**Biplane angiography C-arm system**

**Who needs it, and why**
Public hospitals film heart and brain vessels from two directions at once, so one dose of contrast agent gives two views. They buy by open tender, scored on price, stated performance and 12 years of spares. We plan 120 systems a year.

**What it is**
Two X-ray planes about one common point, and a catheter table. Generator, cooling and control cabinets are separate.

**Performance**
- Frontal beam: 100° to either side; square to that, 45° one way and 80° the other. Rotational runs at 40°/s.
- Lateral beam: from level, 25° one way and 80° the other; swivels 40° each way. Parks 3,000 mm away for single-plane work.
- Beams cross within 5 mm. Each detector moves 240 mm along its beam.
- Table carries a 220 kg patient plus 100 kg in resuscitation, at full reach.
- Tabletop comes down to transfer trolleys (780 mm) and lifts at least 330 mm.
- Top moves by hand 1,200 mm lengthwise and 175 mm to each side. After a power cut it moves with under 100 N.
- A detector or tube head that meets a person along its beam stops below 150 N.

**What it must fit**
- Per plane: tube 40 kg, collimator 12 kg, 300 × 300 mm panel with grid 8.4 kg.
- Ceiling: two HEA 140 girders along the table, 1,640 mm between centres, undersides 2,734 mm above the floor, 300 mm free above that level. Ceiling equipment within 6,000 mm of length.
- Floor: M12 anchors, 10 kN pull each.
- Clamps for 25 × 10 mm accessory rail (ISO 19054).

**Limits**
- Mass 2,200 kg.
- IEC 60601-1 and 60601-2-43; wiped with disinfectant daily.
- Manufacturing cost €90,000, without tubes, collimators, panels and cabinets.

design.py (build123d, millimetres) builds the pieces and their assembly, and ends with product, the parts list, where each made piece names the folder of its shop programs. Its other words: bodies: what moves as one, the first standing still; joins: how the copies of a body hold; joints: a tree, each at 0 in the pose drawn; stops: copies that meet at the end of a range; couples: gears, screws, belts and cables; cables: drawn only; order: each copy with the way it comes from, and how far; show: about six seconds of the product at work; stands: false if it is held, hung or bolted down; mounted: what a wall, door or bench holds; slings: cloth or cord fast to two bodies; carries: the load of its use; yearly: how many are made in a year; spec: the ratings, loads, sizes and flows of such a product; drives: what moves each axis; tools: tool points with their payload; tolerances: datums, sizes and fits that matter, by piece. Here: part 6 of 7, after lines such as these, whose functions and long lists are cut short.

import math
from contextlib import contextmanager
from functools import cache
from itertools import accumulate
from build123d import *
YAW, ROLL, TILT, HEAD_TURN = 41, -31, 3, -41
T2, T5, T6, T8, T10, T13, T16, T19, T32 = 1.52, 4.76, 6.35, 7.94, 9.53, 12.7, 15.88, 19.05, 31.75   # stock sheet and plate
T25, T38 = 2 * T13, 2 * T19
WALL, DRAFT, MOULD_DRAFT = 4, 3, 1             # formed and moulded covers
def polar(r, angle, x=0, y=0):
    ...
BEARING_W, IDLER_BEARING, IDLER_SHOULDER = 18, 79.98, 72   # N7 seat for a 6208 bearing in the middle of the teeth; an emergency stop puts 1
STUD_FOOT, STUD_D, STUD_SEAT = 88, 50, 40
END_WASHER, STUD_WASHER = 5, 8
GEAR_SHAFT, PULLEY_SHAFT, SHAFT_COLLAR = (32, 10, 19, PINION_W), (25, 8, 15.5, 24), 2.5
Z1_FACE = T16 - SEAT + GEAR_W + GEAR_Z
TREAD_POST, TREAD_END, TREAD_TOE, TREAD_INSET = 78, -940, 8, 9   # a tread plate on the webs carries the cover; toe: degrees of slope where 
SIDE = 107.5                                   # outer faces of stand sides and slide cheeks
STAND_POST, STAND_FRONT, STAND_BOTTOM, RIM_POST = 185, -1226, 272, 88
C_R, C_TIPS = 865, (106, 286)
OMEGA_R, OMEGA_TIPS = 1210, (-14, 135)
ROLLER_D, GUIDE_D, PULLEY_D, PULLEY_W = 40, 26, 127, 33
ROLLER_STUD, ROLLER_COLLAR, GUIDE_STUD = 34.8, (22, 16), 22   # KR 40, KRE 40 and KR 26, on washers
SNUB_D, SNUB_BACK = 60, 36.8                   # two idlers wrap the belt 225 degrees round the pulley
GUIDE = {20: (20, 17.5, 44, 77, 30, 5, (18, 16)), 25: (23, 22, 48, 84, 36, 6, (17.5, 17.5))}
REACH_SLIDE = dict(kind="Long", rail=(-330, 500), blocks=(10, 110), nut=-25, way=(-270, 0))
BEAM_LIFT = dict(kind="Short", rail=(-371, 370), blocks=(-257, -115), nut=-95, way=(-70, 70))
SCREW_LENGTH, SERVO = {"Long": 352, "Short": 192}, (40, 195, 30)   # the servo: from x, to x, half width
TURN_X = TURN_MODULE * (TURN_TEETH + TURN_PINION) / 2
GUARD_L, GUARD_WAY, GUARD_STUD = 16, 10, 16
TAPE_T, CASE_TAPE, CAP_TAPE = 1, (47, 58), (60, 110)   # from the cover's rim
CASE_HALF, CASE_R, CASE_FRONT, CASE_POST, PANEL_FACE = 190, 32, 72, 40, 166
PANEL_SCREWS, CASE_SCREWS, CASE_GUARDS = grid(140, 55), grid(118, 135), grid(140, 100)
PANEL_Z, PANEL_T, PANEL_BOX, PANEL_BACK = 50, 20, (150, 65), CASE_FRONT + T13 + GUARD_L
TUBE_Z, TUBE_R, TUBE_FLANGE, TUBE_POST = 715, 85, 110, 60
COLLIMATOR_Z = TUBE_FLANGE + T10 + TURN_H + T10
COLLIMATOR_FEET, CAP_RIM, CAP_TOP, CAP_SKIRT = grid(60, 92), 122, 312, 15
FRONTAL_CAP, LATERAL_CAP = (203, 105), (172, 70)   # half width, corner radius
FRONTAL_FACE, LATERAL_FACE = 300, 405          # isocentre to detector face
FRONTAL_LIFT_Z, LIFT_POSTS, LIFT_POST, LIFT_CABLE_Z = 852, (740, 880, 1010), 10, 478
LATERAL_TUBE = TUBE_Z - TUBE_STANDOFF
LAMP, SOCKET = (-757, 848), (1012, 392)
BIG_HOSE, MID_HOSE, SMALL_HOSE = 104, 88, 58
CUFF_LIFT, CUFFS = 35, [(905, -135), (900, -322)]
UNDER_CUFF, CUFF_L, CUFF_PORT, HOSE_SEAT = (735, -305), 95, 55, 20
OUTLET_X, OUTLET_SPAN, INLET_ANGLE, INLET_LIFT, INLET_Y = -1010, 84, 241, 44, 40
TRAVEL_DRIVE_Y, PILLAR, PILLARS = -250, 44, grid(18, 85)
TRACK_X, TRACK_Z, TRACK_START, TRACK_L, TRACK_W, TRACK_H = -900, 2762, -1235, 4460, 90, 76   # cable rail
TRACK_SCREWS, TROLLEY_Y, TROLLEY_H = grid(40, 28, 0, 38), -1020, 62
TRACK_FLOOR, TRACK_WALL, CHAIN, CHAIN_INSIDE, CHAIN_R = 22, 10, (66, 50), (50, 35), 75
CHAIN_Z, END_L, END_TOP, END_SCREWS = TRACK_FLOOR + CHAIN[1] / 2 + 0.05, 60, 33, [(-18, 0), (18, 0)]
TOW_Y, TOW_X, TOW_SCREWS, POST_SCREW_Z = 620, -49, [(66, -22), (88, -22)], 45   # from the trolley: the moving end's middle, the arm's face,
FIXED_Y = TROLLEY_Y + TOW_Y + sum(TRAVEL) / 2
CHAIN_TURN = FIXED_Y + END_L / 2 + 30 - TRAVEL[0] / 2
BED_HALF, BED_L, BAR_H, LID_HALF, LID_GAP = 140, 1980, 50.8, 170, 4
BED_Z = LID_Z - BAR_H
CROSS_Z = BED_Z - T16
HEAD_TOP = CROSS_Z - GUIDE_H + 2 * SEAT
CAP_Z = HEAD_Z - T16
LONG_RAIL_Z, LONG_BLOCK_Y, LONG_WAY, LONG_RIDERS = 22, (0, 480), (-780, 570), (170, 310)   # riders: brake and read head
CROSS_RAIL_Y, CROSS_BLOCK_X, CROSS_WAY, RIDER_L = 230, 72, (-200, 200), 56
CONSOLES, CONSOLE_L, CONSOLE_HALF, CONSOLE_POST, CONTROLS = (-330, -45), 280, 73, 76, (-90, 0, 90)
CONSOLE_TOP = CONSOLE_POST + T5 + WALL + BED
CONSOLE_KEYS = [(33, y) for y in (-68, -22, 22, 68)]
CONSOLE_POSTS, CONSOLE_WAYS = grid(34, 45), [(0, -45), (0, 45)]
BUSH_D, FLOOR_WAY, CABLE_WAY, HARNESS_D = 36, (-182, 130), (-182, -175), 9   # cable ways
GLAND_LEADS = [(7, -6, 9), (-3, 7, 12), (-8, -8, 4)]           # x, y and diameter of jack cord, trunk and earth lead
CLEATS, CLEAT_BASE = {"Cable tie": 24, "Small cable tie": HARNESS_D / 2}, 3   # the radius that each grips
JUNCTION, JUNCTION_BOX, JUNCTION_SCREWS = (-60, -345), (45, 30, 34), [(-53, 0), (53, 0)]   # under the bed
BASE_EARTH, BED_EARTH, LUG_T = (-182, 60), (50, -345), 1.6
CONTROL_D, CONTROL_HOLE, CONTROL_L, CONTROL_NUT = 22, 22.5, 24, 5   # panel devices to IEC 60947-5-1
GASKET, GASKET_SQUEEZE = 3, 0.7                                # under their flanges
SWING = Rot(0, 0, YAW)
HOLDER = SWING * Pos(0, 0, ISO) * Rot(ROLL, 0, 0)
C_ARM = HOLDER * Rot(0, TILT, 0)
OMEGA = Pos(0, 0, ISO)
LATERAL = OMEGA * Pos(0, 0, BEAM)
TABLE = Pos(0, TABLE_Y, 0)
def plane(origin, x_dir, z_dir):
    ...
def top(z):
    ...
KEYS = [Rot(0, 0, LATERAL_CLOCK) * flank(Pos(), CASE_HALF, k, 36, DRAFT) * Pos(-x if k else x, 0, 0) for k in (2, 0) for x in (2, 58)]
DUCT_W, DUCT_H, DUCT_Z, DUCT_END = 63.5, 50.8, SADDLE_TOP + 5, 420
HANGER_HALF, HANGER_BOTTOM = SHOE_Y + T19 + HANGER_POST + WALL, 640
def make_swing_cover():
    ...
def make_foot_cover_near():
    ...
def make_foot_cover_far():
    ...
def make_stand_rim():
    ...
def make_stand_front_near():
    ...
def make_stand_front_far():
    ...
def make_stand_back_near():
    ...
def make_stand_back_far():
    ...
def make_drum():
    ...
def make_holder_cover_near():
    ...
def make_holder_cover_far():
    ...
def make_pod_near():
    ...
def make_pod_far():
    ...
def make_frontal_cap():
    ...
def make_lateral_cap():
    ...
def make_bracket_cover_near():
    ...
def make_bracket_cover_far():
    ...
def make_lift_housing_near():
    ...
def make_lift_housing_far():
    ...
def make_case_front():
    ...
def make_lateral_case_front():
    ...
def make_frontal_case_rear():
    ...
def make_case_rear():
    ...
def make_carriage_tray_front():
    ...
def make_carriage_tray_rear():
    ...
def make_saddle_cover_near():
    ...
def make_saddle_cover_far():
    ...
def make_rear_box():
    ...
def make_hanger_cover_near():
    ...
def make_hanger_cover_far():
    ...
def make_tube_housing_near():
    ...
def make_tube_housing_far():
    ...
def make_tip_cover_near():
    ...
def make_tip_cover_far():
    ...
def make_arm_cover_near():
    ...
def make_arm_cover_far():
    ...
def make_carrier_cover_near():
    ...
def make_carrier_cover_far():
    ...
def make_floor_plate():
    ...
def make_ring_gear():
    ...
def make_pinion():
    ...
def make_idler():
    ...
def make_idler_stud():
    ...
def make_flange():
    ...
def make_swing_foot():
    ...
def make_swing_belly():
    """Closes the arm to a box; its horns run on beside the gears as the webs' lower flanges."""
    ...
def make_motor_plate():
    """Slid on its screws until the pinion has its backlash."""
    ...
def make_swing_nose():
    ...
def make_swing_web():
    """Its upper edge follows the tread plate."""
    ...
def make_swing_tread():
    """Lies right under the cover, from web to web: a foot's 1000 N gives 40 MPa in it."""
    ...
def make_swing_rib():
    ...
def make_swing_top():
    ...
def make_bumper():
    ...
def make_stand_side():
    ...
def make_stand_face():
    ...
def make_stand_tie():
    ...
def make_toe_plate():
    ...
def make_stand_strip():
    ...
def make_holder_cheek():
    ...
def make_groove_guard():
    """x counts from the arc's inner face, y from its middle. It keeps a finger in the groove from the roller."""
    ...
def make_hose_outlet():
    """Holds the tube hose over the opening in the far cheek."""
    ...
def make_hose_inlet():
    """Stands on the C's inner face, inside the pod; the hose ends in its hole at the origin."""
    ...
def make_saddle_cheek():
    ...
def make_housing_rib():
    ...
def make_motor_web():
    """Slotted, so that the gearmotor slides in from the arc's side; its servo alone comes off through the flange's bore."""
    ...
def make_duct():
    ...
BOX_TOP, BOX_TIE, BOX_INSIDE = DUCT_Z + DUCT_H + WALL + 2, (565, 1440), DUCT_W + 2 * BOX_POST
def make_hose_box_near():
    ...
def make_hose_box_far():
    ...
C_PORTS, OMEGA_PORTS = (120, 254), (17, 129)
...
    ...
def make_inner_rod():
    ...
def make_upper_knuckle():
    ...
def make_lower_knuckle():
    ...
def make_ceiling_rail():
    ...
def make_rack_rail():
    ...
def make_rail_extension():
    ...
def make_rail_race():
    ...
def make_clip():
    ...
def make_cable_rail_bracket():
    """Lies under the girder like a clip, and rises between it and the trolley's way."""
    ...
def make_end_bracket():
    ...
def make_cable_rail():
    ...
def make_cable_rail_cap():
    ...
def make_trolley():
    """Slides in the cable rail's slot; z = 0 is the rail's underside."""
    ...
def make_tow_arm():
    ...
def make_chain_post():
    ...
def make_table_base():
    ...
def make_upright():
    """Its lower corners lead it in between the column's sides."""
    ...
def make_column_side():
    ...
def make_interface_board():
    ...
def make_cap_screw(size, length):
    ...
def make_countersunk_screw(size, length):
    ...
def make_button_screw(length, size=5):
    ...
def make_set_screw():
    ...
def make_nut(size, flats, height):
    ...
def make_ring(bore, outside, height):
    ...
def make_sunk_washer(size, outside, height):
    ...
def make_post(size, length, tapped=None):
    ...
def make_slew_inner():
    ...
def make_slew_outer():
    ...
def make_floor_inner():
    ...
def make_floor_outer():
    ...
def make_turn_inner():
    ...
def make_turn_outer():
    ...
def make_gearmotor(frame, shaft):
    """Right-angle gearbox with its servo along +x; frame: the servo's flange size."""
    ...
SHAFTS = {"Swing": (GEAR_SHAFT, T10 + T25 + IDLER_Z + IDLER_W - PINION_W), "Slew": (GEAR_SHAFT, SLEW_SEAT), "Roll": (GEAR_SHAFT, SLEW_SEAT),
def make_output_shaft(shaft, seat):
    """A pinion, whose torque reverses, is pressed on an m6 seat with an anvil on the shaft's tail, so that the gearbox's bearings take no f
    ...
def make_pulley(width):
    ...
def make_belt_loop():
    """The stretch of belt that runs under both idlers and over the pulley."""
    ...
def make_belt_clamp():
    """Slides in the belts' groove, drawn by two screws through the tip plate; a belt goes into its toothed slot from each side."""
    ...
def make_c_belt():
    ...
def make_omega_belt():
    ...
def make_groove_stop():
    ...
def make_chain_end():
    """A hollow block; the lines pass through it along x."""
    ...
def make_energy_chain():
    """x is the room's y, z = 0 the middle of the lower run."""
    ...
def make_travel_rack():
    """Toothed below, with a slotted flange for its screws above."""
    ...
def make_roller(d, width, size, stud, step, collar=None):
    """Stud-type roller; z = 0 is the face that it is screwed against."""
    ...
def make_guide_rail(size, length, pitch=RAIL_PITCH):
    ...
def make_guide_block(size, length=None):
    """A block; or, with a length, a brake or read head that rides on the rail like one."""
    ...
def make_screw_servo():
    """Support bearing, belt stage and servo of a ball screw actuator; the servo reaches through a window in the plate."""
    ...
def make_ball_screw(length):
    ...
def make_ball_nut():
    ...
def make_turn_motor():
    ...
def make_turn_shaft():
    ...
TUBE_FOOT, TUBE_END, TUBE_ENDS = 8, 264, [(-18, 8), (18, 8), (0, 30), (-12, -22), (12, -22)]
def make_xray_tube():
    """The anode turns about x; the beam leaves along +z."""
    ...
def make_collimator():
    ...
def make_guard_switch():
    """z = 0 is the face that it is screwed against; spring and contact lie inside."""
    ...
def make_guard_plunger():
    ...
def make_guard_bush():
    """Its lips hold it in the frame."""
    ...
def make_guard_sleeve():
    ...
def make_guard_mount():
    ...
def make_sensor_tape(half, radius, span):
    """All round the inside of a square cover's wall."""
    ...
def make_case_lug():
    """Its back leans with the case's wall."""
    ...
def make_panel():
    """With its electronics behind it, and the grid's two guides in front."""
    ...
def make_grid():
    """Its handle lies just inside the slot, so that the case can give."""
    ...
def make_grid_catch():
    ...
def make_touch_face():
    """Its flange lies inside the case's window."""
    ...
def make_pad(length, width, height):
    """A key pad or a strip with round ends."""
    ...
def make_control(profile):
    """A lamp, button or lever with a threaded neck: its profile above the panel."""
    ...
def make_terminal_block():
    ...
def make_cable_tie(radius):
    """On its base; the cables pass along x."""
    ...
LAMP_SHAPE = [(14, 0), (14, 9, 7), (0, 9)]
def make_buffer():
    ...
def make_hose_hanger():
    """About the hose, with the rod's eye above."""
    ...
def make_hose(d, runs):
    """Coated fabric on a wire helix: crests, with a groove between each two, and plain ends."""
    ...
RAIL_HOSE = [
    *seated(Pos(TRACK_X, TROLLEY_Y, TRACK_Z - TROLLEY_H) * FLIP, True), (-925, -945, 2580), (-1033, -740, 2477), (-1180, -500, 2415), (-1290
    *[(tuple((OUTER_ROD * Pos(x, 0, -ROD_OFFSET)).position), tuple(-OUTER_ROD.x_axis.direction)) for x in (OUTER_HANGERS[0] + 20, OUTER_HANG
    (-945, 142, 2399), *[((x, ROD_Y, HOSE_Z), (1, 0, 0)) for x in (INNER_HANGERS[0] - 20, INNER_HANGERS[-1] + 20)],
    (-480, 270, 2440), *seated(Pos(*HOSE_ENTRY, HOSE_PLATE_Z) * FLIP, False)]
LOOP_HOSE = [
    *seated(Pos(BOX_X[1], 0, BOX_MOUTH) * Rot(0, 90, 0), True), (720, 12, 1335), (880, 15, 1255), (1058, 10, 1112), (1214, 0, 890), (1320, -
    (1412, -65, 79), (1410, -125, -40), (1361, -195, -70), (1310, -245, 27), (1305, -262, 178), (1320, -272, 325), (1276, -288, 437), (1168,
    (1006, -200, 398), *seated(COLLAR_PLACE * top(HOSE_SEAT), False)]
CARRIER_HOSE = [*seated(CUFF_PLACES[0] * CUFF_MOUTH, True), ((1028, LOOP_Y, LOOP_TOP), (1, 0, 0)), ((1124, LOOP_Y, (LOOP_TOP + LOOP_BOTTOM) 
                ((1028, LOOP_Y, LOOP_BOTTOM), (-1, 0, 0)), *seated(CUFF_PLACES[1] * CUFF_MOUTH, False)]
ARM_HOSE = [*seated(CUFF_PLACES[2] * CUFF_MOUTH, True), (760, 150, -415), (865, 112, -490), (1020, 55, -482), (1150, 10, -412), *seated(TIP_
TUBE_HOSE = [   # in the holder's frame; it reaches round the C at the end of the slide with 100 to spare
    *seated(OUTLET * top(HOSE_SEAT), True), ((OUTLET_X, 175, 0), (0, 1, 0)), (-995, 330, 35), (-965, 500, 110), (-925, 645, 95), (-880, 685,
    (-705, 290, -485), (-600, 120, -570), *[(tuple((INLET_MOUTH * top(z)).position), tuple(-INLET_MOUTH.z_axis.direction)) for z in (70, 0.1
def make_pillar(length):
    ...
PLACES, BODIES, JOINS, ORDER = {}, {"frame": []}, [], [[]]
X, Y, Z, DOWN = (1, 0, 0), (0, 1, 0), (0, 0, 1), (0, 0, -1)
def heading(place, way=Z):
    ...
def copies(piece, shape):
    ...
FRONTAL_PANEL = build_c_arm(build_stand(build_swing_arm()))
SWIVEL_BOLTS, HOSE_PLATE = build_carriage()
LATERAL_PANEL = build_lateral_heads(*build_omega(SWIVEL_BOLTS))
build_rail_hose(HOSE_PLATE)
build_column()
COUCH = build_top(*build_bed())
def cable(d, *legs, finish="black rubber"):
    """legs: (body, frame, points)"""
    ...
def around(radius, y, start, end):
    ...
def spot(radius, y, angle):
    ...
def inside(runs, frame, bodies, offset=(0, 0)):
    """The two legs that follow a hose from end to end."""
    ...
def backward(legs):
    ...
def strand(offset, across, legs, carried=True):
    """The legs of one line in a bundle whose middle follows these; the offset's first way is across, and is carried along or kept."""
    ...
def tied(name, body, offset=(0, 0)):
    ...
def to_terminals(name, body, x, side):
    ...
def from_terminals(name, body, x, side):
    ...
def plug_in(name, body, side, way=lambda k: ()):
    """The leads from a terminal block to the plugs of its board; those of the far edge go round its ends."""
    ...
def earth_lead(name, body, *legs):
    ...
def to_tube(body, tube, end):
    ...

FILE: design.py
def to_collimator(side, body, tube, turn, *legs):
    """Out beside the tube's port and wound round it as a clock spring, then up to the collimator, which feeds its turn gearmotor."""
    name, spun, angles = f"{side} collimator", tube * Rot(0, 0, turn), range(90, turn - 780, -30)
    coil = [(*polar(67 + 24 * k / len(angles), angle), 104.5) for k, angle in enumerate(angles)]
    cable(6, *legs, (body, tube, [(-130, 68, 62), (-82, 57, 72), (-58, 53, 81), (-42, 53, 94), (-24, 60, 102), *coil[:len(coil) // 2]]), (name, tube, coil[len(coil) // 2:]),
          (name, spun, [(-10, -95, 105), (-48, -92, 116), (-85, -78, 130), (-102, -55, 152), (-102, -28, 178), (-78, -10, 195)]))
    cable(4, (name, spun, [(78, 30, 262), (94, 18, 258), (TURN_X, 3, 245), (TURN_X, 0, COLLIMATOR_Z + 78)]))
    wall, z = (FRONTAL_CAP, LATERAL_CAP)[side == "lateral"][0] - WALL - TAPE_T - CAP_TAPE[1] * math.tan(math.radians(DRAFT)), CAP_RIM + CAP_TAPE[1] - 5
    cable(2, (f"{name} guard", spun, [(0, wall, z), (0, wall - 25, z - 4)]), (name, spun, [(0, 110, z - 20), (0, 78, z)]))   # proximity tape


def case_leads(side, keys):
    """Guard switches, proximity tape and keys plug into the panel."""
    name, panel = f"{side} detector", PLACES["Flat panel"][side == "lateral"]
    wall = CASE_HALF - WALL - TAPE_T - CASE_TAPE[0] * math.tan(math.radians(DRAFT))
    cable(2, (f"{name} guard", panel, [(100, wall, CASE_FRONT - CASE_TAPE[0] - 3), (100, wall - 6, 32)]), (name, panel, [(100, PANEL_FACE + 9, 52), (100, PANEL_FACE, PANEL_Z + PANEL_T / 2)]))
    for x, y in CASE_GUARDS:
        way = [(1, 1, GUARD_STUD), (0.94, 1.08, 20), (0.75, 1.21, 15), (0.62, 1.18, -5), (0.55, 0.85, -8), (0.55, PANEL_BOX[1] / abs(y), -8)]
        cable(2, (name, panel, [(u * x, v * y, PANEL_BACK + z) for u, v, z in way]))
    for key in keys:
        x, y, _ = (panel.inverse() * key).position
        (u, v), z = (PANEL_BOX, PANEL_BACK - 8) if side == "frontal" else ((PANEL_FACE, PANEL_FACE), PANEL_Z + PANEL_T / 2)
        cable(2, (f"{name} guard", key, [(0, 0, 0), (0, 0, -WALL - 1), (0, -6, -13)]), (name, panel, [(max(-u, min(u, x)), max(-v, min(v, y)), z)]))


# A tube's lines, in the order of its ends: diameter, place in the bundle and finish. The harness lies in their middle
HV, LEAD_FINISH, COOLANT = "#c0281e rubber", "black rubber", "#3f7fd0 rubber"
TUBE_LINES, MIDDLE = [(14, (11, -7), HV), (14, (-11, -7), HV), (8, (0, -10), LEAD_FINISH), (12, (12.3, 8), COOLANT), (12, (-12.3, 8), COOLANT)], (0, 2)

# Floor plane
SLOT_Z, FRONTAL_TUBE = Z1_FACE + T25 / 2, C_ARM * top(-TUBE_Z)


def from_floor(y, rise, offset):
    """From the floor box, where it twists with the swing, up through Z1 and along a slot of the swing foot; then in the bundle of its side,
    past both gearmotors, through the rib, and up through Z2 into the stand."""
    side, z = math.copysign(1, y), SLOT_Z + rise
    slot = [(-110, y, z), (-215, y, z), (-268, 1.6 * y, SLOT_Z + 22), (-322, side * 66, 124)] if abs(y) < 20 else [(-104, y - side * 48, z), (-176, y - side * 3, z), (-205, y, z), (-240, y, z + 2), (-288, y, 117)]
    lane = y if abs(y) < 20 else y - side * 74
    bundle = [tied(("swing", side), "swing"),
              ("swing", SWING, [(x, side * w, h) for x, w, h in ((-520, 105, 135), (-610, 92, 136), (-708, 54, 136), (-800, 72, 125), (-930, 88, 118))]),
              ("swing", SWING, [(-1040, side * 72, 116), (-1125, side * 44, 135)]), ("stand", SWING, [(-1166, side * 32, 215), (-1195, side * 44, 320)]),
              tied(("stand", side), "stand"), ("stand", SWING, [(-1335, side * 64, 620)])]
    return [("frame", SWING, [(-20 + 1.5 * rise, lane, 2), (-25 + 1.5 * rise, lane, 40)]), ("swing", SWING, [(-60 + rise, lane, z - 6), *slot]), *strand(offset, heading(SWING, Y), bundle)]


# One bundle rises free in the stand, turns into Z3 and leaves by the tube hose. The roll twists it over 1.1 m, 110 degrees a metre, and no line bends under 4 diameters
TUBE_WAY = [("stand", SWING, [(-1418, 0, 870), (-1412, 0, 965), (-1372, 0, 1040), (-1310, 4, 1074)]),
            ("holder", HOLDER, [(-1230, 16, 0), (-1150, 38, 0), *[(*polar(72, angle, OUTLET_X - 72, SIDE + T13), 0) for angle in (-90, -60, -30)]]), *inside(TUBE_HOSE, HOLDER, ("holder", "C"))]


def to_pod(offset):
    return backward(strand(offset, heading(C_ARM, (0, -1, 0)), backward(TUBE_WAY)))


FLOOR_LANES = [(8, -2, (-9, 5)), (-8, -2, (9, 5)), (0, 8, (-9, -7)), (97, 0, (2.5, -10)), (-97, 0, (-2.5, -10))]
for (d, offset, finish), lanes, end in zip(TUBE_LINES, FLOOR_LANES, TUBE_ENDS):
    cable(d, *from_floor(*lanes), ("stand", SWING, [(-1388, math.copysign(40, lanes[0]) + 3 * lanes[1], 735)]), *to_pod(offset), to_tube("C", FRONTAL_TUBE, end), finish=finish)

cable(9, *from_floor(-108, -4, (-4, 8))[:3], ("swing", SWING, [(-540, -106, 126), (-610, -72, 130), (-640, -30, 140)]))     # swing motor
cable(9, *from_floor(-116, 3, (-12, 0))[:3], ("swing", SWING, [(-540, -116, 135), (-620, -100, 136), (-708, -66, 136), (-760, -58, 128), (-785, -30, 124)]))   # stand swivel motor
cable(16, *from_floor(113, 0, (8, 4)), ("stand", SWING, [(-1380, 62, 665), (-1424, 48, 625)]), to_terminals("stand", "stand", 44, -1))   # trunk
cable(9, from_terminals("stand", "stand", -28, -1), ("stand", SWING, [(-1420, -20, 610), (-1385, -5, 660), (-1346, 0, 680)]))   # roll motor
cable(9, from_terminals("stand", "stand", -44, -1), ("stand", SWING, [(-1425, -70, 700), (-1405, -75, 860), (-1370, -75, 1000), (-1305, -68, 1078)]), ("holder", HOLDER, [(-1250, -56, 0), (-1216, -55, 0)]))   # C slide motor
HARNESS = ("C", C_ARM, [(-335, 58, -762)])
cable(14, from_terminals("stand", "stand", 27, -1), ("stand", SWING, [(-1432, 20, 720)]), *to_pod(MIDDLE), HARNESS)        # C harness, to its plug in the pod
UP_THE_C = ("C", C_ARM, [(-290, 30, -782), spot(C_R - 32, 8, C_PORTS[1] - 1.6), spot(C_R + 2, 0, C_PORTS[1] + 0.3), spot(C_R + 36, 0, C_PORTS[1] - 1.6), *around(C_R + 42, 0, C_PORTS[1] - 6, C_PORTS[0] + 4)])
BRACKET_WAY = ("C", C_ARM, [spot(C_R + 14, 0, C_PORTS[0] + 0.4), spot(C_R - 20, 0, C_PORTS[0]), (-395, 0, 678), (-350, 0, 680), (-335, 0, 750), (-297, 0, 780), (-264, 0, 742),
                            (-262, 0, 672), (-240, 0, 643), (-218, 0, 638)])   # with slack for the lift
for end in ([(-203, 28, 670), (-204, 28, 865), (-202, 22, 892)], [(-200, 28, 600), (-204, 20, 505), (-190, 5, LIFT_CABLE_Z), (-162, 5, LIFT_CABLE_Z), (-130, 4, 530), (-108, 0, 548), (-99, 0, 532)],
            [(-200, -28, 600), (-204, -20, 505), (-190, -5, LIFT_CABLE_Z), (-162, -5, LIFT_CABLE_Z), (-105, -32, 480), (-20, -15, 485), (0, 0, 450), (0, 0, FRONTAL_FACE + PANEL_BACK)]):
    cable(7, HARNESS, UP_THE_C, BRACKET_WAY, ("lift", C_ARM, end))                                                         # detector lift, turn gearmotor, panel
to_collimator("frontal", "C", FRONTAL_TUBE, HEAD_TURN, HARNESS, ("C", C_ARM, [(-300, 68, -735), (-250, 70, -692)]))
case_leads("frontal", PLACES["Key pad"])
plug_in("stand", "stand", -1, lambda k: [("stand", SWING, [(-1445 - 5 * k, -55, 720), (-1445 - 5 * k, -75, 850), (-1443 - 5 * k, -75, 975), (-1440 - 5 * k, -73, 1098)])])
earth_lead("stand", "stand", from_terminals("stand", "stand", 44, 1))

# Ceiling plane. One bundle runs from the chain's fixed end, along the chain, round the cable rail's far wall and into the trolley's window;
# then over the deck, through swivel, duct and loop hose, and along the omega's hollow to the hanger
ENTRY, EXIT = OMEGA_PORTS
DUCT_MIDDLE, LATERAL_TUBE_PLACE = DUCT_Z + DUCT_H / 2, LATERAL * plane((-LATERAL_TUBE, 0, 0), DOWN, X)
IN_RAIL_HOSE = inside(RAIL_HOSE, Pos(), ("carriage", "carriage"))
CHAIN_WAY = [
    ("frame", Pos(TRACK_X, 0, TRACK_Z + CHAIN_Z), [(0, y, 2 * CHAIN_R) for y in (FIXED_Y - END_L, FIXED_Y, FIXED_Y + END_L / 2)]),
    ("carriage", Pos(TRACK_X, 0, TRACK_Z + CHAIN_Z), [*[(0, *polar(CHAIN_R, angle, CHAIN_TURN, CHAIN_R)) for angle in range(90, -91, -30)],
                                                      *[(0, CHAIN_TURN - run, 0) for run in (50, 200, 600, 1100, 1550, 1700)]]),
    ("carriage", Pos(TRACK_X, TROLLEY_Y, TRACK_Z), [(0, TOW_Y + END_L / 2, CHAIN_Z), (0, TOW_Y - END_L / 2, CHAIN_Z), (0, 545, 56), (-2, 495, 82), (-14, 445, 99), (-45, 395, 102),
                                                    (-74, 350, 93), (-86, 305, 60), (-86, 262, 12), (-74, 220, -18), (-38, 170, -26), (-6, 110, -24), (0, 46, -24), (0, 12, -38), (0, 1, -72)])]
CHAIN_LANES = [(16, -9), (-16, -9), (0, -11), (17, 9), (-17, 9), (0, 6)]   # two tiers: the tube's lines, and the trunk
CEILING_WAY = [
    ("carriage", Pos(), IN_RAIL_HOSE[0][2][1:] + IN_RAIL_HOSE[1][2]),
    ("carriage", Pos(), [(-462, 368, 2668), (-420, 340, 2708), (-330, 270, 2717)]), tied("deck in", "carriage"), ("carriage", Pos(), [(-60, 47, 2708), (-20, 26, 2665)]),
    ("saddle", OMEGA, [(-5, 25, 1530), (30, 20, 1464), (90, 9, 1438), (135, 3, DUCT_MIDDLE), (280, 0, DUCT_MIDDLE), (380, 0, DUCT_MIDDLE), (430, 0, DUCT_MIDDLE), (505, 0, 1395)]),
    *inside(LOOP_HOSE, OMEGA, ("saddle", "omega")), ("omega", OMEGA, [(1028, -42, 384), (1080, -6, 345)]),
    ("omega", OMEGA, [spot(OMEGA_R - 25, 0, ENTRY - 0.2), spot(OMEGA_R + 4, 0, ENTRY), spot(OMEGA_R + 32, 0, ENTRY + 0.7)]),
    ("omega", OMEGA, [*around(OMEGA_R + 42, 0, ENTRY + 3, EXIT - 3), spot(OMEGA_R + 32, 0, EXIT - 0.7), spot(OMEGA_R + 4, 0, EXIT), (-742, 0, 900), (-752, 0, 845), (-800, 0, 815), (-819, 0, 760)])]
for (d, offset, finish), tier, lane, end in zip(TUBE_LINES, CHAIN_LANES, (-44, 44, 70, -58, 58), TUBE_ENDS):
    cable(d, *strand(tier, X, CHAIN_WAY, carried=False), *strand(offset, X, CEILING_WAY),
          ("omega", OMEGA, [(-820, 0.6 * lane, 690), (-820, 0.75 * lane, 655), (-820, lane, 615)]), ("tube", LATERAL, [(-815, lane, 490), (-778, 0.8 * lane, 418), (-715 + end[1] / 2, 1.4 * end[0], 366)]),
          to_tube("tube", LATERAL_TUBE_PLACE, end), finish=finish)
IN_MIDDLE = strand(MIDDLE, X, CEILING_WAY)
TIP_PLUG, BEAM_PLUG, HANGER_PLUG = (("omega", Pos(), points[-1:]) for _, _, points in IN_MIDDLE[-3:])
cable(18, *strand(CHAIN_LANES[-1], X, CHAIN_WAY, carried=False), strand((29.5, 0), X, CEILING_WAY)[0],
      ("carriage", Pos(), [(-462, 335, 2672), (-420, 270, 2702), (-330, 130, 2704), (-200, -90, 2702), (0, -165, 2702), (150, -175, 2708)]),
      to_terminals("carriage", "carriage", -44, -1))                                                                       # trunk
cable(9, from_terminals("carriage", "carriage", -28, -1), ("carriage", Pos(), [(150, -192, 2716), (0, -225, 2700), (-300, -250, 2715), (-380, TRAVEL_DRIVE_Y, 2748), (-414, TRAVEL_DRIVE_Y, 2755)]))   # travel motor
cable(9, from_terminals("carriage", "carriage", 20, 1), ("carriage", Pos(), [(200, 120, 2700), (90, 380, 2715), (26, 420, 2720)]))   # swivel motor
cable(9, from_terminals("carriage", "carriage", -44, 1), ("carriage", Pos(), [(185, -58, 2716), (170, -85, 2717)]), tied("deck board", "carriage", (9, 0)),
      ("carriage", Pos(), [(60, -45, 2708), (25, -50, 2665)]), ("saddle", OMEGA, [(10, -55, 1561)]))                       # omega slide motor
cable(14, from_terminals("carriage", "carriage", -24, 1), ("carriage", Pos(), [(205, -42, 2730), (178, -80, 2726)]), tied("deck board", "carriage", (-6, 0)),
      ("carriage", Pos(), [(65, -20, 2710), (30, 5, 2665), (25, 15, 2600)]), ("saddle", Pos(), IN_MIDDLE[4][2][1:]), *IN_MIDDLE[5:-1])   # omega harness
cable(9, TIP_PLUG, ("omega", OMEGA, [(1108, -10, 280), (1122, 0, 215)]))                                                   # arm lift
cable(9, BEAM_PLUG, IN_MIDDLE[-1])                                                                                         # tube side harness
cable(9, HANGER_PLUG, ("omega", OMEGA, [(-830, 0, 615)]))                                                                  # tube lift
cable(4, HANGER_PLUG, ("omega", OMEGA, [(-812, -30, 790), (-790, -40, 835), (-764, -52, 847), (LAMP[0], CONTROL_L - GASKET - HANGER_HALF, LAMP[1])]))  # lamp
to_collimator("lateral", "tube", LATERAL_TUBE_PLACE, 0, HANGER_PLUG, ("omega", OMEGA, [(-808, 45, 680), (-808, 70, 625)]), ("tube", LATERAL, [(-805, 70, 480), (-720, 72, 330)]))
plug_in("carriage", "carriage", -1)
earth_lead("carriage", "carriage", from_terminals("carriage", "carriage", 44, 1), ("carriage", Pos(), [(335, -35, 2705)]))
ARM_PLUG = (800, 90, -265)
cable(14, BEAM_PLUG, ("omega", OMEGA, around(OMEGA_R + 50, 0, 14, -11)), *backward(inside(ARM_HOSE, OMEGA, ("arm", "omega"))),
      ("arm", LATERAL, [(UNDER_CUFF[0], 120, UNDER_CUFF[1] + CUFF_PORT), ARM_PLUG]))                                       # arm harness
cable(9, ("arm", LATERAL, [ARM_PLUG, (860, 60, -300), (950, 0, -290), (980, 0, -245)]))                                    # reach
for end in ([(700, -30, -120), (640, 0, -99)], [(700, -30, -60), (600, 0, 0), (LATERAL_FACE + PANEL_BACK, 0, 0)]):         # turn gearmotor, panel
    cable(7, ("arm", LATERAL, [ARM_PLUG, (830, 60, -310), (840, -70, -322), (CUFFS[1][0] - CUFF_PORT, -120, CUFFS[1][1])]), *backward(inside(CARRIER_HOSE, OMEGA, ("carrier", "arm"), (0, 8 * len(end) - 20))),
          ("carrier", LATERAL, [(CUFFS[0][0] - CUFF_PORT, -120, CUFFS[0][1]), (800, -70, -130), *end]))
case_leads("lateral", PLACES["Key"][:len(KEYS)])

# Table
POWER_TRUNK, SIGNAL_TRUNK, TABLE_EARTH = (("frame", TABLE * Pos(*FLOOR_WAY), [(x, y, 2), (x, y, T25 + 2), (x, y, T25 + 14)]) for x, y, _ in GLAND_LEADS)
cable(9, POWER_TRUNK, ("frame", TABLE, [(-174, 172, 140)]), to_terminals("column", "frame", -40, 1))
cable(12, SIGNAL_TRUNK, ("frame", TABLE, [(-186, 188, 130), (-184, 198, 200)]), to_terminals("column", "frame", 0, 1))
earth_lead("column", "frame", TABLE_EARTH, ("frame", TABLE, [(-187, 105, 48)]))
plug_in("column", "frame", -1)
cable(9, from_terminals("column", "frame", -46, -1), ("frame", TABLE, [(-190, 80, 140), (-188, 72, 80), (-184, 28, 50), (-168, 4, 32), (-140, 0, 30.5), (-72, 0, 30.5)]))   # jack
UNDER_BED, (BOX_LEFT, BOX_BACK) = CROSS_Z - 6, (JUNCTION[0] - JUNCTION_BOX[0], JUNCTION[1] + JUNCTION_BOX[1])
cable(HARNESS_D, from_terminals("column", "frame", 46, -1), ("frame", TABLE, [(-188, 84, 330), (-170, 70, 410), (-167, -25, 525), (-167, -80, 542)]), tied("column", "frame"),
      ("frame", TABLE, [(-169, -105, 430), (-175, -140, 392)]), ("table", TABLE, [(*CABLE_WAY, z) for z in (430, 600, CAP_Z, HEAD_TOP - 12, HEAD_TOP)] + [(-172, -172, 853), (-140, -160, 854), (-60, -143, 847)]),
      tied("head", "table"), ("table", TABLE, [(150, -140, 848)]), ("cross", TABLE, [(195, -95, 855), (150, -50, 862)]), tied("bed", "cross"),
      ("cross", TABLE, [(-80, -52, UNDER_BED), (-122, -95, UNDER_BED), (-125, -200, UNDER_BED), (-125, -270, UNDER_BED), (-100, -292, 860), (BOX_LEFT + 15, BOX_BACK, 856)]))   # bed harness: a loop for the lift, and a rolling one
BLOCK_SIDE = CROSS_RAIL_Y - GUIDE[25][2] / 2
cable(4, ("cross", TABLE, [(-25, BOX_BACK, 856), (-8, -285, 853), (0, BLOCK_SIDE - 2 * CROSS_RAIL_Y, 851)]))               # cross brake
cable(4, ("cross", TABLE, [(BOX_LEFT, -328, 858), (-130, -310, UNDER_BED), (-135, -260, UNDER_BED), (-135, -90, UNDER_BED), (-115, 60, UNDER_BED), (-15, 165, 858), (0, BLOCK_SIDE, 851)]))   # read head
earth_lead("bed", "cross", ("cross", TABLE, [(JUNCTION[0] + JUNCTION_BOX[0], -325, 856), (25, -312, 858)]))
REAR_CONSOLE, FRONT_CONSOLE = PLACES["Console"]


def into_console(place, way):
    return "top", place * Pos(*CONSOLE_WAYS[way]), [(0, 0, -30), (0, 0, -T5 - 2), (0, 0, 16)]


cable(HARNESS_D, ("cross", TABLE, [(-66, -345, CROSS_Z - JUNCTION_BOX[2]), (-66, -345, 740), (-66, -345, 485), (-48, -345, 275), (30, -340, 160), (174, -320, 125)]),
      ("top", TABLE, [(315, -270, 155), (400, -200, 240), (435, -150, 360), (425, -100, 650), (385, -92, 810), (355, -90, 866)]), into_console(REAR_CONSOLE, 0), finish="#e3e7ee rubber")
cable(HARNESS_D, *backward([into_console(REAR_CONSOLE, 1)]), ("top", REAR_CONSOLE, [(25, 10, -52), (28, -90, -40), (22, -200, -50)]), into_console(FRONT_CONSOLE, 1), finish="#e3e7ee rubber")
RIDER_X, RIDER_Z = BED_HALF + 20, BED_Z + LONG_RAIL_Z - GUIDE[25][2] / 2
cable(HARNESS_D, *backward([into_console(FRONT_CONSOLE, 0)]), ("top", TABLE, [(285, -365, 868), (205, -300, 880), (185, -100, 875), (178, 110, 875), (RIDER_X, LONG_RIDERS[0] - 15, 875), (RIDER_X, LONG_RIDERS[0], RIDER_Z)]))   # long brake
cable(4, ("top", TABLE, [(RIDER_X, LONG_RIDERS[0] + 15, RIDER_Z), (RIDER_X, LONG_RIDERS[0] + 35, 879), (RIDER_X, LONG_RIDERS[1] - 20, 879), (RIDER_X, LONG_RIDERS[1], RIDER_Z)]))   # read head
for place in PLACES["Console"]:                                                                                            # controls and keys
    for x, y, z in [(0, y, CONSOLE_TOP + GASKET - CONTROL_L) for y in CONTROLS] + [(*point, CONSOLE_TOP) for point in CONSOLE_KEYS]:
        way = CONSOLE_WAYS[y > 0]
        cable(2, ("top", place, [(x, y, z), (x, y, z - 14), (x / 2, (y + way[1]) / 2, 32), (*way, 16)]))

SHOW = [{"move": {"swing": 49, "roll": 31, "C slide": -3, "frontal detector": -41, "frontal collimator": -41, "table along": 300}, "seconds": 2},
        {"move": {"roll": 11, "omega slide": -20, "detector lift": 60, "tube lift": 70, "arm lift": 70, "table lift": -60}, "seconds": 1.5},
        {"move": {"C slide": 15, "detector lift": -40, "reach": -110}, "seconds": 1.5},
        {"move": {"swing": 44, "stand swivel": 4, "omega swivel": 8, "travel": -50, "lateral detector": 20, "lateral collimator": -20, "table across": 15}, "seconds": 1.5}]

if __name__ == "__main__":
    assembly = Compound(children=[
        *copies("Floor plate", make_floor_plate()),  # Floor plate
        *copies("Ring gear", make_ring_gear()),  # Ring gear
        *copies("Floor ring inner", make_floor_inner()),  # Floor ring inner
        *copies("Floor ring outer", make_floor_outer()),  # Floor ring outer
        *copies("Cap screw M12x60", make_cap_screw(12, 60)),  # Cap screw M12x60
        *copies("Swing foot", make_swing_foot()),  # Swing foot
        *copies("Swing rib", make_swing_rib()),  # Swing rib
        *copies("Swing nose", make_swing_nose()),  # Swing nose
        *copies("Swing web", make_swing_web()),  # Swing web
        *copies("Swing top", make_swing_top()),  # Swing top
        *copies("Swing belly", make_swing_belly()),  # Swing belly
        *copies("Idler stud", make_idler_stud()),  # Idler stud
        *copies("Idler", make_idler()),  # Idler
        *copies("Idler bearing outer", make_ring(60.1, 80, BEARING_W)),  # Idler bearing outer
        *copies("Idler bearing inner", make_ring(STUD_SEAT, 60, BEARING_W)),  # Idler bearing inner
        *copies("Stud washer", make_sunk_washer(12, STUD_D, STUD_WASHER)),  # Stud washer
        *copies("Countersunk M12x90", make_countersunk_screw(12, 90)),  # Countersunk M12x90
        *copies("Slew gearmotor", make_gearmotor(60, GEAR_SHAFT)),  # Slew gearmotor
        *copies("Slew shaft", make_output_shaft(*SHAFTS["Slew"])),  # Slew shaft
        *copies("Countersunk M8x30", make_countersunk_screw(8, 30)),  # Countersunk M8x30
        *copies("Pinion", make_pinion()),  # Pinion
        *copies("Pinion washer", make_sunk_washer(8, 42, END_WASHER)),  # Pinion washer
        *copies("End washer", make_sunk_washer(8, 35, END_WASHER)),  # End washer
        *copies("Countersunk M8x20", make_countersunk_screw(8, 20)),  # Countersunk M8x20
        *copies("Cable tie", make_cable_tie(CLEATS["Cable tie"])),  # Cable tie
        *copies("Countersunk M12x45", make_countersunk_screw(12, 45)),  # Countersunk M12x45
        *copies("Motor plate", make_motor_plate()),  # Motor plate
        *copies("Swing gearmotor", make_gearmotor(60, GEAR_SHAFT)),  # Swing gearmotor
        *copies("Swing shaft", make_output_shaft(*SHAFTS["Swing"])),  # Swing shaft
        *copies("Cap screw M8x25", make_cap_screw(8, 25)),  # Cap screw M8x25
        *copies("Slewing ring inner", make_slew_inner()),  # Slewing ring inner
        *copies("Slewing ring outer", make_slew_outer()),  # Slewing ring outer
        *copies("Cap screw M12x40", make_cap_screw(12, 40)),  # Cap screw M12x40
        *copies("Post M5x85", make_post(5, 85)),  # Post M5x85
        *copies("Post M5x78", make_post(5, TREAD_POST)),  # Post M5x78
        *copies("Swing tread", make_swing_tread()),  # Swing tread
        *copies("Swing cover", make_swing_cover()),  # Swing cover
        *copies("Bumper", make_bumper()),  # Bumper
        *copies("Cover screw M5x10", make_button_screw(10)),  # Cover screw M5x10
        *copies("Flange", make_flange()),  # Flange
        *copies("Stand side", make_stand_side()),  # Stand side
        *copies("Stand tie", make_stand_tie()),  # Stand tie
        *copies("Stand face", make_stand_face()),  # Stand face
        *copies("Foot cover near", make_foot_cover_near()),  # Foot cover near
        *copies("Foot cover far", make_foot_cover_far()),  # Foot cover far
        *copies("Roll gearmotor", make_gearmotor(80, GEAR_SHAFT)),  # Roll gearmotor
        *copies("Roll shaft", make_output_shaft(*SHAFTS["Roll"])),  # Roll shaft
        *copies("Post M3x10", make_post(3, 10)),  # Post M3x10
        *copies("Interface board", make_interface_board()),  # Interface board
        *copies("Cap screw M3x6", make_cap_screw(3, 6)),  # Cap screw M3x6
        *copies("Terminal block", make_terminal_block()),  # Terminal block
        *copies("Cap screw M5x16", make_cap_screw(5, 16)),  # Cap screw M5x16
        *copies("Earth lug", make_ring(6.4, 12, LUG_T)),  # Earth lug
        *copies("Cap screw M6x10", make_cap_screw(6, 10)),  # Cap screw M6x10
        *copies("Post M5x88", make_post(5, 88)),  # Post M5x88
        *copies("Stand rim", make_stand_rim()),  # Stand rim
        *copies("Toe plate", make_toe_plate()),  # Toe plate
        *copies("Cover screw M5x16", make_button_screw(16)),  # Cover screw M5x16
        *copies("Long post", make_post(8, STAND_POST, 5)),  # Long post
        *copies("Stand front near", make_stand_front_near()),  # Stand front near
        *copies("Stand front far", make_stand_front_far()),  # Stand front far
        *copies("Stand back near", make_stand_back_near()),  # Stand back near
        *copies("Stand back far", make_stand_back_far()),  # Stand back far
        *copies("Stand strip", make_stand_strip()),  # Stand strip
        *copies("Holder cheek", make_holder_cheek()),  # Holder cheek
        *copies("Housing rib", make_housing_rib()),  # Housing rib
        *copies("Motor web", make_motor_web()),  # Motor web
        *copies("Belt gearmotor", make_gearmotor(60, PULLEY_SHAFT)),  # Belt gearmotor
        *copies("Belt shaft", make_output_shaft(*SHAFTS["Belt"])),  # Belt shaft
        *copies("Belt pulley", make_pulley(PULLEY_W)),  # Belt pulley
        *copies("Belt idler", make_roller(SNUB_D, 32, 12, 22, 1)),  # Belt idler
        *copies("Nut M12", make_nut(12, 18, 10.8)),  # Nut M12
        *copies("Eccentric roller", make_roller(ROLLER_D, 20, 18, ROLLER_STUD, 3.4, ROLLER_COLLAR)),  # Eccentric roller
        *copies("Roller nut", make_nut(18, 27, 15)),  # Roller nut
        *copies("Guide roller", make_roller(GUIDE_D, 12, 10, GUIDE_STUD, 2)),  # Guide roller
        *copies("Groove guard", make_groove_guard()),  # Groove guard
        *copies("Cap screw M4x30", make_cap_screw(4, 30)),  # Cap screw M4x30
        *copies("Hose outlet", make_hose_outlet()),  # Hose outlet
        *copies("Cap screw M5x25", make_cap_screw(5, 25)),  # Cap screw M5x25
        *copies("Post M5x101", make_post(5, 101)),  # Post M5x101
        *copies("Drum", make_drum()),  # Drum
        *copies("C beam", make_c_beam()),  # C beam
        *copies("Tube shoe", make_tube_shoe()),  # Tube shoe
        *copies("Tube plate", make_tube_plate()),  # Tube plate
        *copies("Tip gusset", make_tip_gusset()),  # Tip gusset
        *copies("Lift saddle", make_lift_saddle()),  # Lift saddle
        *copies("Hose inlet", make_hose_inlet()),  # Hose inlet
        *copies("C lip race", make_c_lip_race()),  # C lip race
        *copies("C back race", make_c_back_race()),  # C back race
        *copies("C side race", make_c_side_race()),  # C side race
        *copies("C track", make_c_track()),  # C track
        *copies("Tip plate", make_tip_plate()),  # Tip plate
        *copies("Countersunk M6x20", make_countersunk_screw(6, 20)),  # Countersunk M6x20
        *copies("Groove stop", make_groove_stop()),  # Groove stop
        *copies("Belt clamp", make_belt_clamp()),  # Belt clamp
        *copies("C clamp hood", make_clamp_hood()),  # C clamp hood
        *copies("Omega clamp hood", make_clamp_hood()),  # Omega clamp hood
        *copies("Countersunk M3x10", make_countersunk_screw(3, 10)),  # Countersunk M3x10
        *copies("Cap screw M5x40", make_cap_screw(5, 40)),  # Cap screw M5x40
        *copies("C belt", make_c_belt()),  # C belt
        *copies("Belt loop", make_belt_loop()),  # Belt loop
        *copies("Post M5x40", make_post(5, 40)),  # Post M5x40
        *copies("Holder cover near", make_holder_cover_near()),  # Holder cover near
        *copies("Holder cover far", make_holder_cover_far()),  # Holder cover far
        *copies("X-ray tube", make_xray_tube()),  # X-ray tube
        *copies("Cap screw M8x20", make_cap_screw(8, 20)),  # Cap screw M8x20
        *copies("Turn gear", make_turn_gear()),  # Turn gear
        *copies("Turn ring inner", make_turn_inner()),  # Turn ring inner
        *copies("Turn ring outer", make_turn_outer()),  # Turn ring outer
        *copies("Cap screw M6x30", make_cap_screw(6, 30)),  # Cap screw M6x30
        *copies("Collimator plate", make_collimator_plate()),  # Collimator plate
        *copies("Turn gearmotor", make_turn_motor()),  # Turn gearmotor
        *copies("Turn shaft", make_turn_shaft()),  # Turn shaft
        *copies("Countersunk M3x16", make_countersunk_screw(3, 16)),  # Countersunk M3x16
        *copies("Turn pinion", make_turn_pinion()),  # Turn pinion
        *copies("Set screw M4x6", make_set_screw()),  # Set screw M4x6
        *copies("Collimator", make_collimator()),  # Collimator
        *copies("Cap screw M6x16", make_cap_screw(6, 16)),  # Cap screw M6x16
        *copies("Tube hose", make_hose(SMALL_HOSE, TUBE_HOSE)),  # Tube hose
        *copies("Post M5x60", make_post(5, 60)),  # Post M5x60
        *copies("Pod near", make_pod_near()),  # Pod near
        *copies("Pod far", make_pod_far()),  # Pod far
        *copies("Guard switch", make_guard_switch()),  # Guard switch
        *copies("Guard plunger", make_guard_plunger()),  # Guard plunger
        *copies("Guard mount", make_guard_mount()),  # Guard mount
        *copies("Frontal cap tape", make_sensor_tape(*FRONTAL_CAP, CAP_TAPE)),  # Frontal cap tape
        *copies("Frontal cap", make_frontal_cap()),  # Frontal cap
        *copies("Frontal skirt", make_frontal_skirt()),  # Frontal skirt
        *copies("Lift plate", make_lift_plate()),  # Lift plate
        *copies("Shelf", make_shelf()),  # Shelf
        *copies("Shelf gusset", make_shelf_gusset()),  # Shelf gusset
        *copies("Long rail", make_guide_rail(20, REACH_SLIDE["rail"][1])),  # Long rail
        *copies("Cap screw M5x20", make_cap_screw(5, 20)),  # Cap screw M5x20
        *copies("Small block", make_guide_block(20)),  # Small block
        *copies("Cap screw M8x12", make_cap_screw(8, 12)),  # Cap screw M8x12
        *copies("Long screw servo", make_screw_servo()),  # Long screw servo
        *copies("Long ball screw", make_ball_screw(SCREW_LENGTH["Long"])),  # Long ball screw
        *copies("Long ball nut", make_ball_nut()),  # Long ball nut
        *copies("Countersunk M5x20", make_countersunk_screw(5, 20)),  # Countersunk M5x20
        *copies("Panel plate", make_panel_plate()),  # Panel plate
        *copies("Frontal case frame", make_case_frame()),  # Frontal case frame
        *copies("Guard bush", make_guard_bush()),  # Guard bush
        *copies("Guard sleeve", make_guard_sleeve()),  # Guard sleeve
        *copies("Flat panel", make_panel()),  # Flat panel
        *copies("Grid catch", make_grid_catch()),  # Grid catch
        *copies("Case front", make_case_front()),  # Case front
        *copies("Touch face", make_touch_face()),  # Touch face
        *copies("Case tape", make_sensor_tape(CASE_HALF, CASE_R, CASE_TAPE)),  # Case tape
        *copies("Case lug", make_case_lug()),  # Case lug
        *copies("Countersunk M4x20", make_countersunk_screw(4, 20)),  # Countersunk M4x20
        *copies("Grid", make_grid()),  # Grid
        *copies("Frontal case rear", make_frontal_case_rear()),  # Frontal case rear
        *copies("Key pad", make_pad(84, 34, 2)),  # Key pad
        *copies("Post M5x45", make_post(5, 45)),  # Post M5x45
        *copies("Bracket cover near", make_bracket_cover_near()),  # Bracket cover near
        *copies("Bracket cover far", make_bracket_cover_far()),  # Bracket cover far
        *copies("Post M5x10", make_post(5, 10)),  # Post M5x10
        *copies("Lift housing near", make_lift_housing_near()),  # Lift housing near
        *copies("Lift housing far", make_lift_housing_far()),  # Lift housing far
        *copies("Lift sole", make_lift_sole()),  # Lift sole
        *copies("Rack rail", make_rack_rail()),  # Rack rail
        *copies("Clip", make_clip()),  # Clip
        *copies("Ceiling rail", make_ceiling_rail()),  # Ceiling rail
        *copies("Rail race", make_rail_race()),  # Rail race
        *copies("Travel rack", make_travel_rack()),  # Travel rack
        *copies("Cross tube", make_cross_tube()),  # Cross tube
        *copies("Inner tube", make_inner_tube()),  # Inner tube
        *copies("Side tube", make_side_tube()),  # Side tube
        *copies("Hose plate", make_hose_plate()),  # Hose plate
        *copies("Deck", make_deck()),  # Deck
        *copies("Truck", make_truck()),  # Truck
        *copies("Load roller", make_roller(ROLLER_D, 20, 18, ROLLER_STUD, 3.4)),  # Load roller
        *copies("Post M8x44", make_post(8, 44)),  # Post M8x44
        *copies("Drive plate", make_drive_plate()),  # Drive plate
        *copies("Travel pinion", make_pulley(27)),  # Travel pinion
        *copies("End bracket", make_end_bracket()),  # End bracket
        *copies("Countersunk M8x50", make_countersunk_screw(8, 50)),  # Countersunk M8x50
        *copies("Rail extension", make_rail_extension()),  # Rail extension
        *copies("Carriage tray front", make_carriage_tray_front()),  # Carriage tray front
        *copies("Buffer", make_buffer()),  # Buffer
        *copies("Carriage tray rear", make_carriage_tray_rear()),  # Carriage tray rear
        *copies("Saddle cheek", make_saddle_cheek()),  # Saddle cheek
        *copies("Duct", make_duct()),  # Duct
        *copies("Post M5x42", make_post(5, 42)),  # Post M5x42

        *copies("Hose box near", make_hose_box_near()),  # Hose box near
        *copies("Box post", make_pillar(BOX_INSIDE)),  # Box post
        *copies("Hose box far", make_hose_box_far()),  # Hose box far
        *copies("Omega beam", make_omega_beam()),  # Omega beam
        *copies("Hanger gusset", make_hanger_gusset()),  # Hanger gusset
        *copies("Hanger plate", make_hanger_plate()),  # Hanger plate
        *copies("Hanger rib", make_hanger_rib()),  # Hanger rib
        *copies("Tip rib", make_tip_rib()),  # Tip rib
        *copies("Tip slide", make_tip_slide()),  # Tip slide
        *copies("Omega lip race", make_omega_lip_race()),  # Omega lip race
        *copies("Omega back race", make_omega_back_race()),  # Omega back race
        *copies("Omega side race", make_omega_side_race()),  # Omega side race
        *copies("Omega track", make_omega_track()),  # Omega track
        *copies("Hose tip plate", make_hose_tip_plate()),  # Hose tip plate
        *copies("Omega belt", make_omega_belt()),  # Omega belt
        *copies("Short rail", make_guide_rail(20, BEAM_LIFT["rail"][1])),  # Short rail
        *copies("Short screw servo", make_screw_servo()),  # Short screw servo
        *copies("Short ball screw", make_ball_screw(SCREW_LENGTH["Short"])),  # Short ball screw
        *copies("Short ball nut", make_ball_nut()),  # Short ball nut
        *copies("Tube slide", make_tube_slide()),  # Tube slide
        *copies("Tube housing near", make_tube_housing_near()),  # Tube housing near
        *copies("Tube housing far", make_tube_housing_far()),  # Tube housing far
        *copies("Lateral cap", make_lateral_cap()),  # Lateral cap
        *copies("Lateral cap tape", make_sensor_tape(*LATERAL_CAP, CAP_TAPE)),  # Lateral cap tape
        *copies("Lateral skirt", make_lateral_skirt()),  # Lateral skirt
        *copies("Post M5x25", make_post(5, 25)),  # Post M5x25
        *copies("Saddle cover near", make_saddle_cover_near()),  # Saddle cover near
        *copies("Saddle cover far", make_saddle_cover_far()),  # Saddle cover far
        *copies("Post M5x260", make_post(5, 260)),  # Post M5x260
        *copies("Rear box", make_rear_box()),  # Rear box
        *copies("Post M5x34", make_post(5, 34)),  # Post M5x34
        *copies("Hanger cover near", make_hanger_cover_near()),  # Hanger cover near
        *copies("Panel gasket", make_ring(CONTROL_D, 28, GASKET)),  # Panel gasket
        *copies("Lamp", make_control(LAMP_SHAPE)),  # Lamp
        *copies("Panel nut", make_nut(CONTROL_D, 27, CONTROL_NUT)),  # Panel nut
        *copies("Hanger cover far", make_hanger_cover_far()),  # Hanger cover far
        *copies("Arm back", make_arm_back()),  # Arm back
        *copies("Arm plate", make_arm_plate()),  # Arm plate
        *copies("Arm gusset", make_arm_gusset()),  # Arm gusset
        *copies("Carrier plate", make_carrier_plate()),  # Carrier plate
        *copies("Lateral case frame", make_case_frame()),  # Lateral case frame
        *copies("Lateral case front", make_lateral_case_front()),  # Lateral case front
        *copies("Case rear", make_case_rear()),  # Case rear
        *copies("Key", make_pad(24, 23, 2)),  # Key
        *copies("Tip cover near", make_tip_cover_near()),  # Tip cover near
        *copies("Tip cover far", make_tip_cover_far()),  # Tip cover far
        *copies("Hose collar", make_hose_collar()),  # Hose collar
        *copies("Post M5x33", make_post(5, 33)),  # Post M5x33
        *copies("Carrier cover near", make_carrier_cover_near()),  # Carrier cover near
        *copies("Carrier cover far", make_carrier_cover_far()),  # Carrier cover far
        *copies("Arm cover near", make_arm_cover_near()),  # Arm cover near
        *copies("Arm cover far", make_arm_cover_far()),  # Arm cover far
        *copies("Cuff", make_cuff()),  # Cuff
        *copies("Loop hose", make_hose(BIG_HOSE, LOOP_HOSE)),  # Loop hose
        *copies("Carrier hose", make_hose(SMALL_HOSE, CARRIER_HOSE)),  # Carrier hose
        *copies("Arm hose", make_hose(SMALL_HOSE, ARM_HOSE)),  # Arm hose
        *copies("Cable rail", make_cable_rail()),  # Cable rail
        *copies("Cable rail bracket", make_cable_rail_bracket()),  # Cable rail bracket
        *copies("Trolley", make_trolley()),  # Trolley
        *copies("Chain end", make_chain_end()),  # Chain end
        *copies("Tow arm", make_tow_arm()),  # Tow arm
        *copies("Nut M5", make_nut(5, 8, 4.7)),  # Nut M5
        *copies("Cap screw M5x12", make_cap_screw(5, 12)),  # Cap screw M5x12
        *copies("Chain post", make_chain_post()),  # Chain post
        *copies("Energy chain", make_energy_chain()),  # Energy chain
        *copies("Cable rail cap", make_cable_rail_cap()),  # Cable rail cap
        *copies("Inner rod", make_inner_rod()),  # Inner rod
        *copies("Cap screw M12x30", make_cap_screw(12, 30)),  # Cap screw M12x30
        *copies("Hose hanger", make_hose_hanger()),  # Hose hanger
        *copies("Lower knuckle", make_lower_knuckle()),  # Lower knuckle
        *copies("Upper knuckle", make_upper_knuckle()),  # Upper knuckle
        *copies("Cap screw M8x60", make_cap_screw(8, 60)),  # Cap screw M8x60
        *copies("Outer rod", make_outer_rod()),  # Outer rod
        *copies("Rail hose", make_hose(MID_HOSE, RAIL_HOSE)),  # Rail hose
        *copies("Table base", make_table_base()),  # Table base
        *copies("Upright", make_upright()),  # Upright
        *copies("Column side", make_column_side()),  # Column side
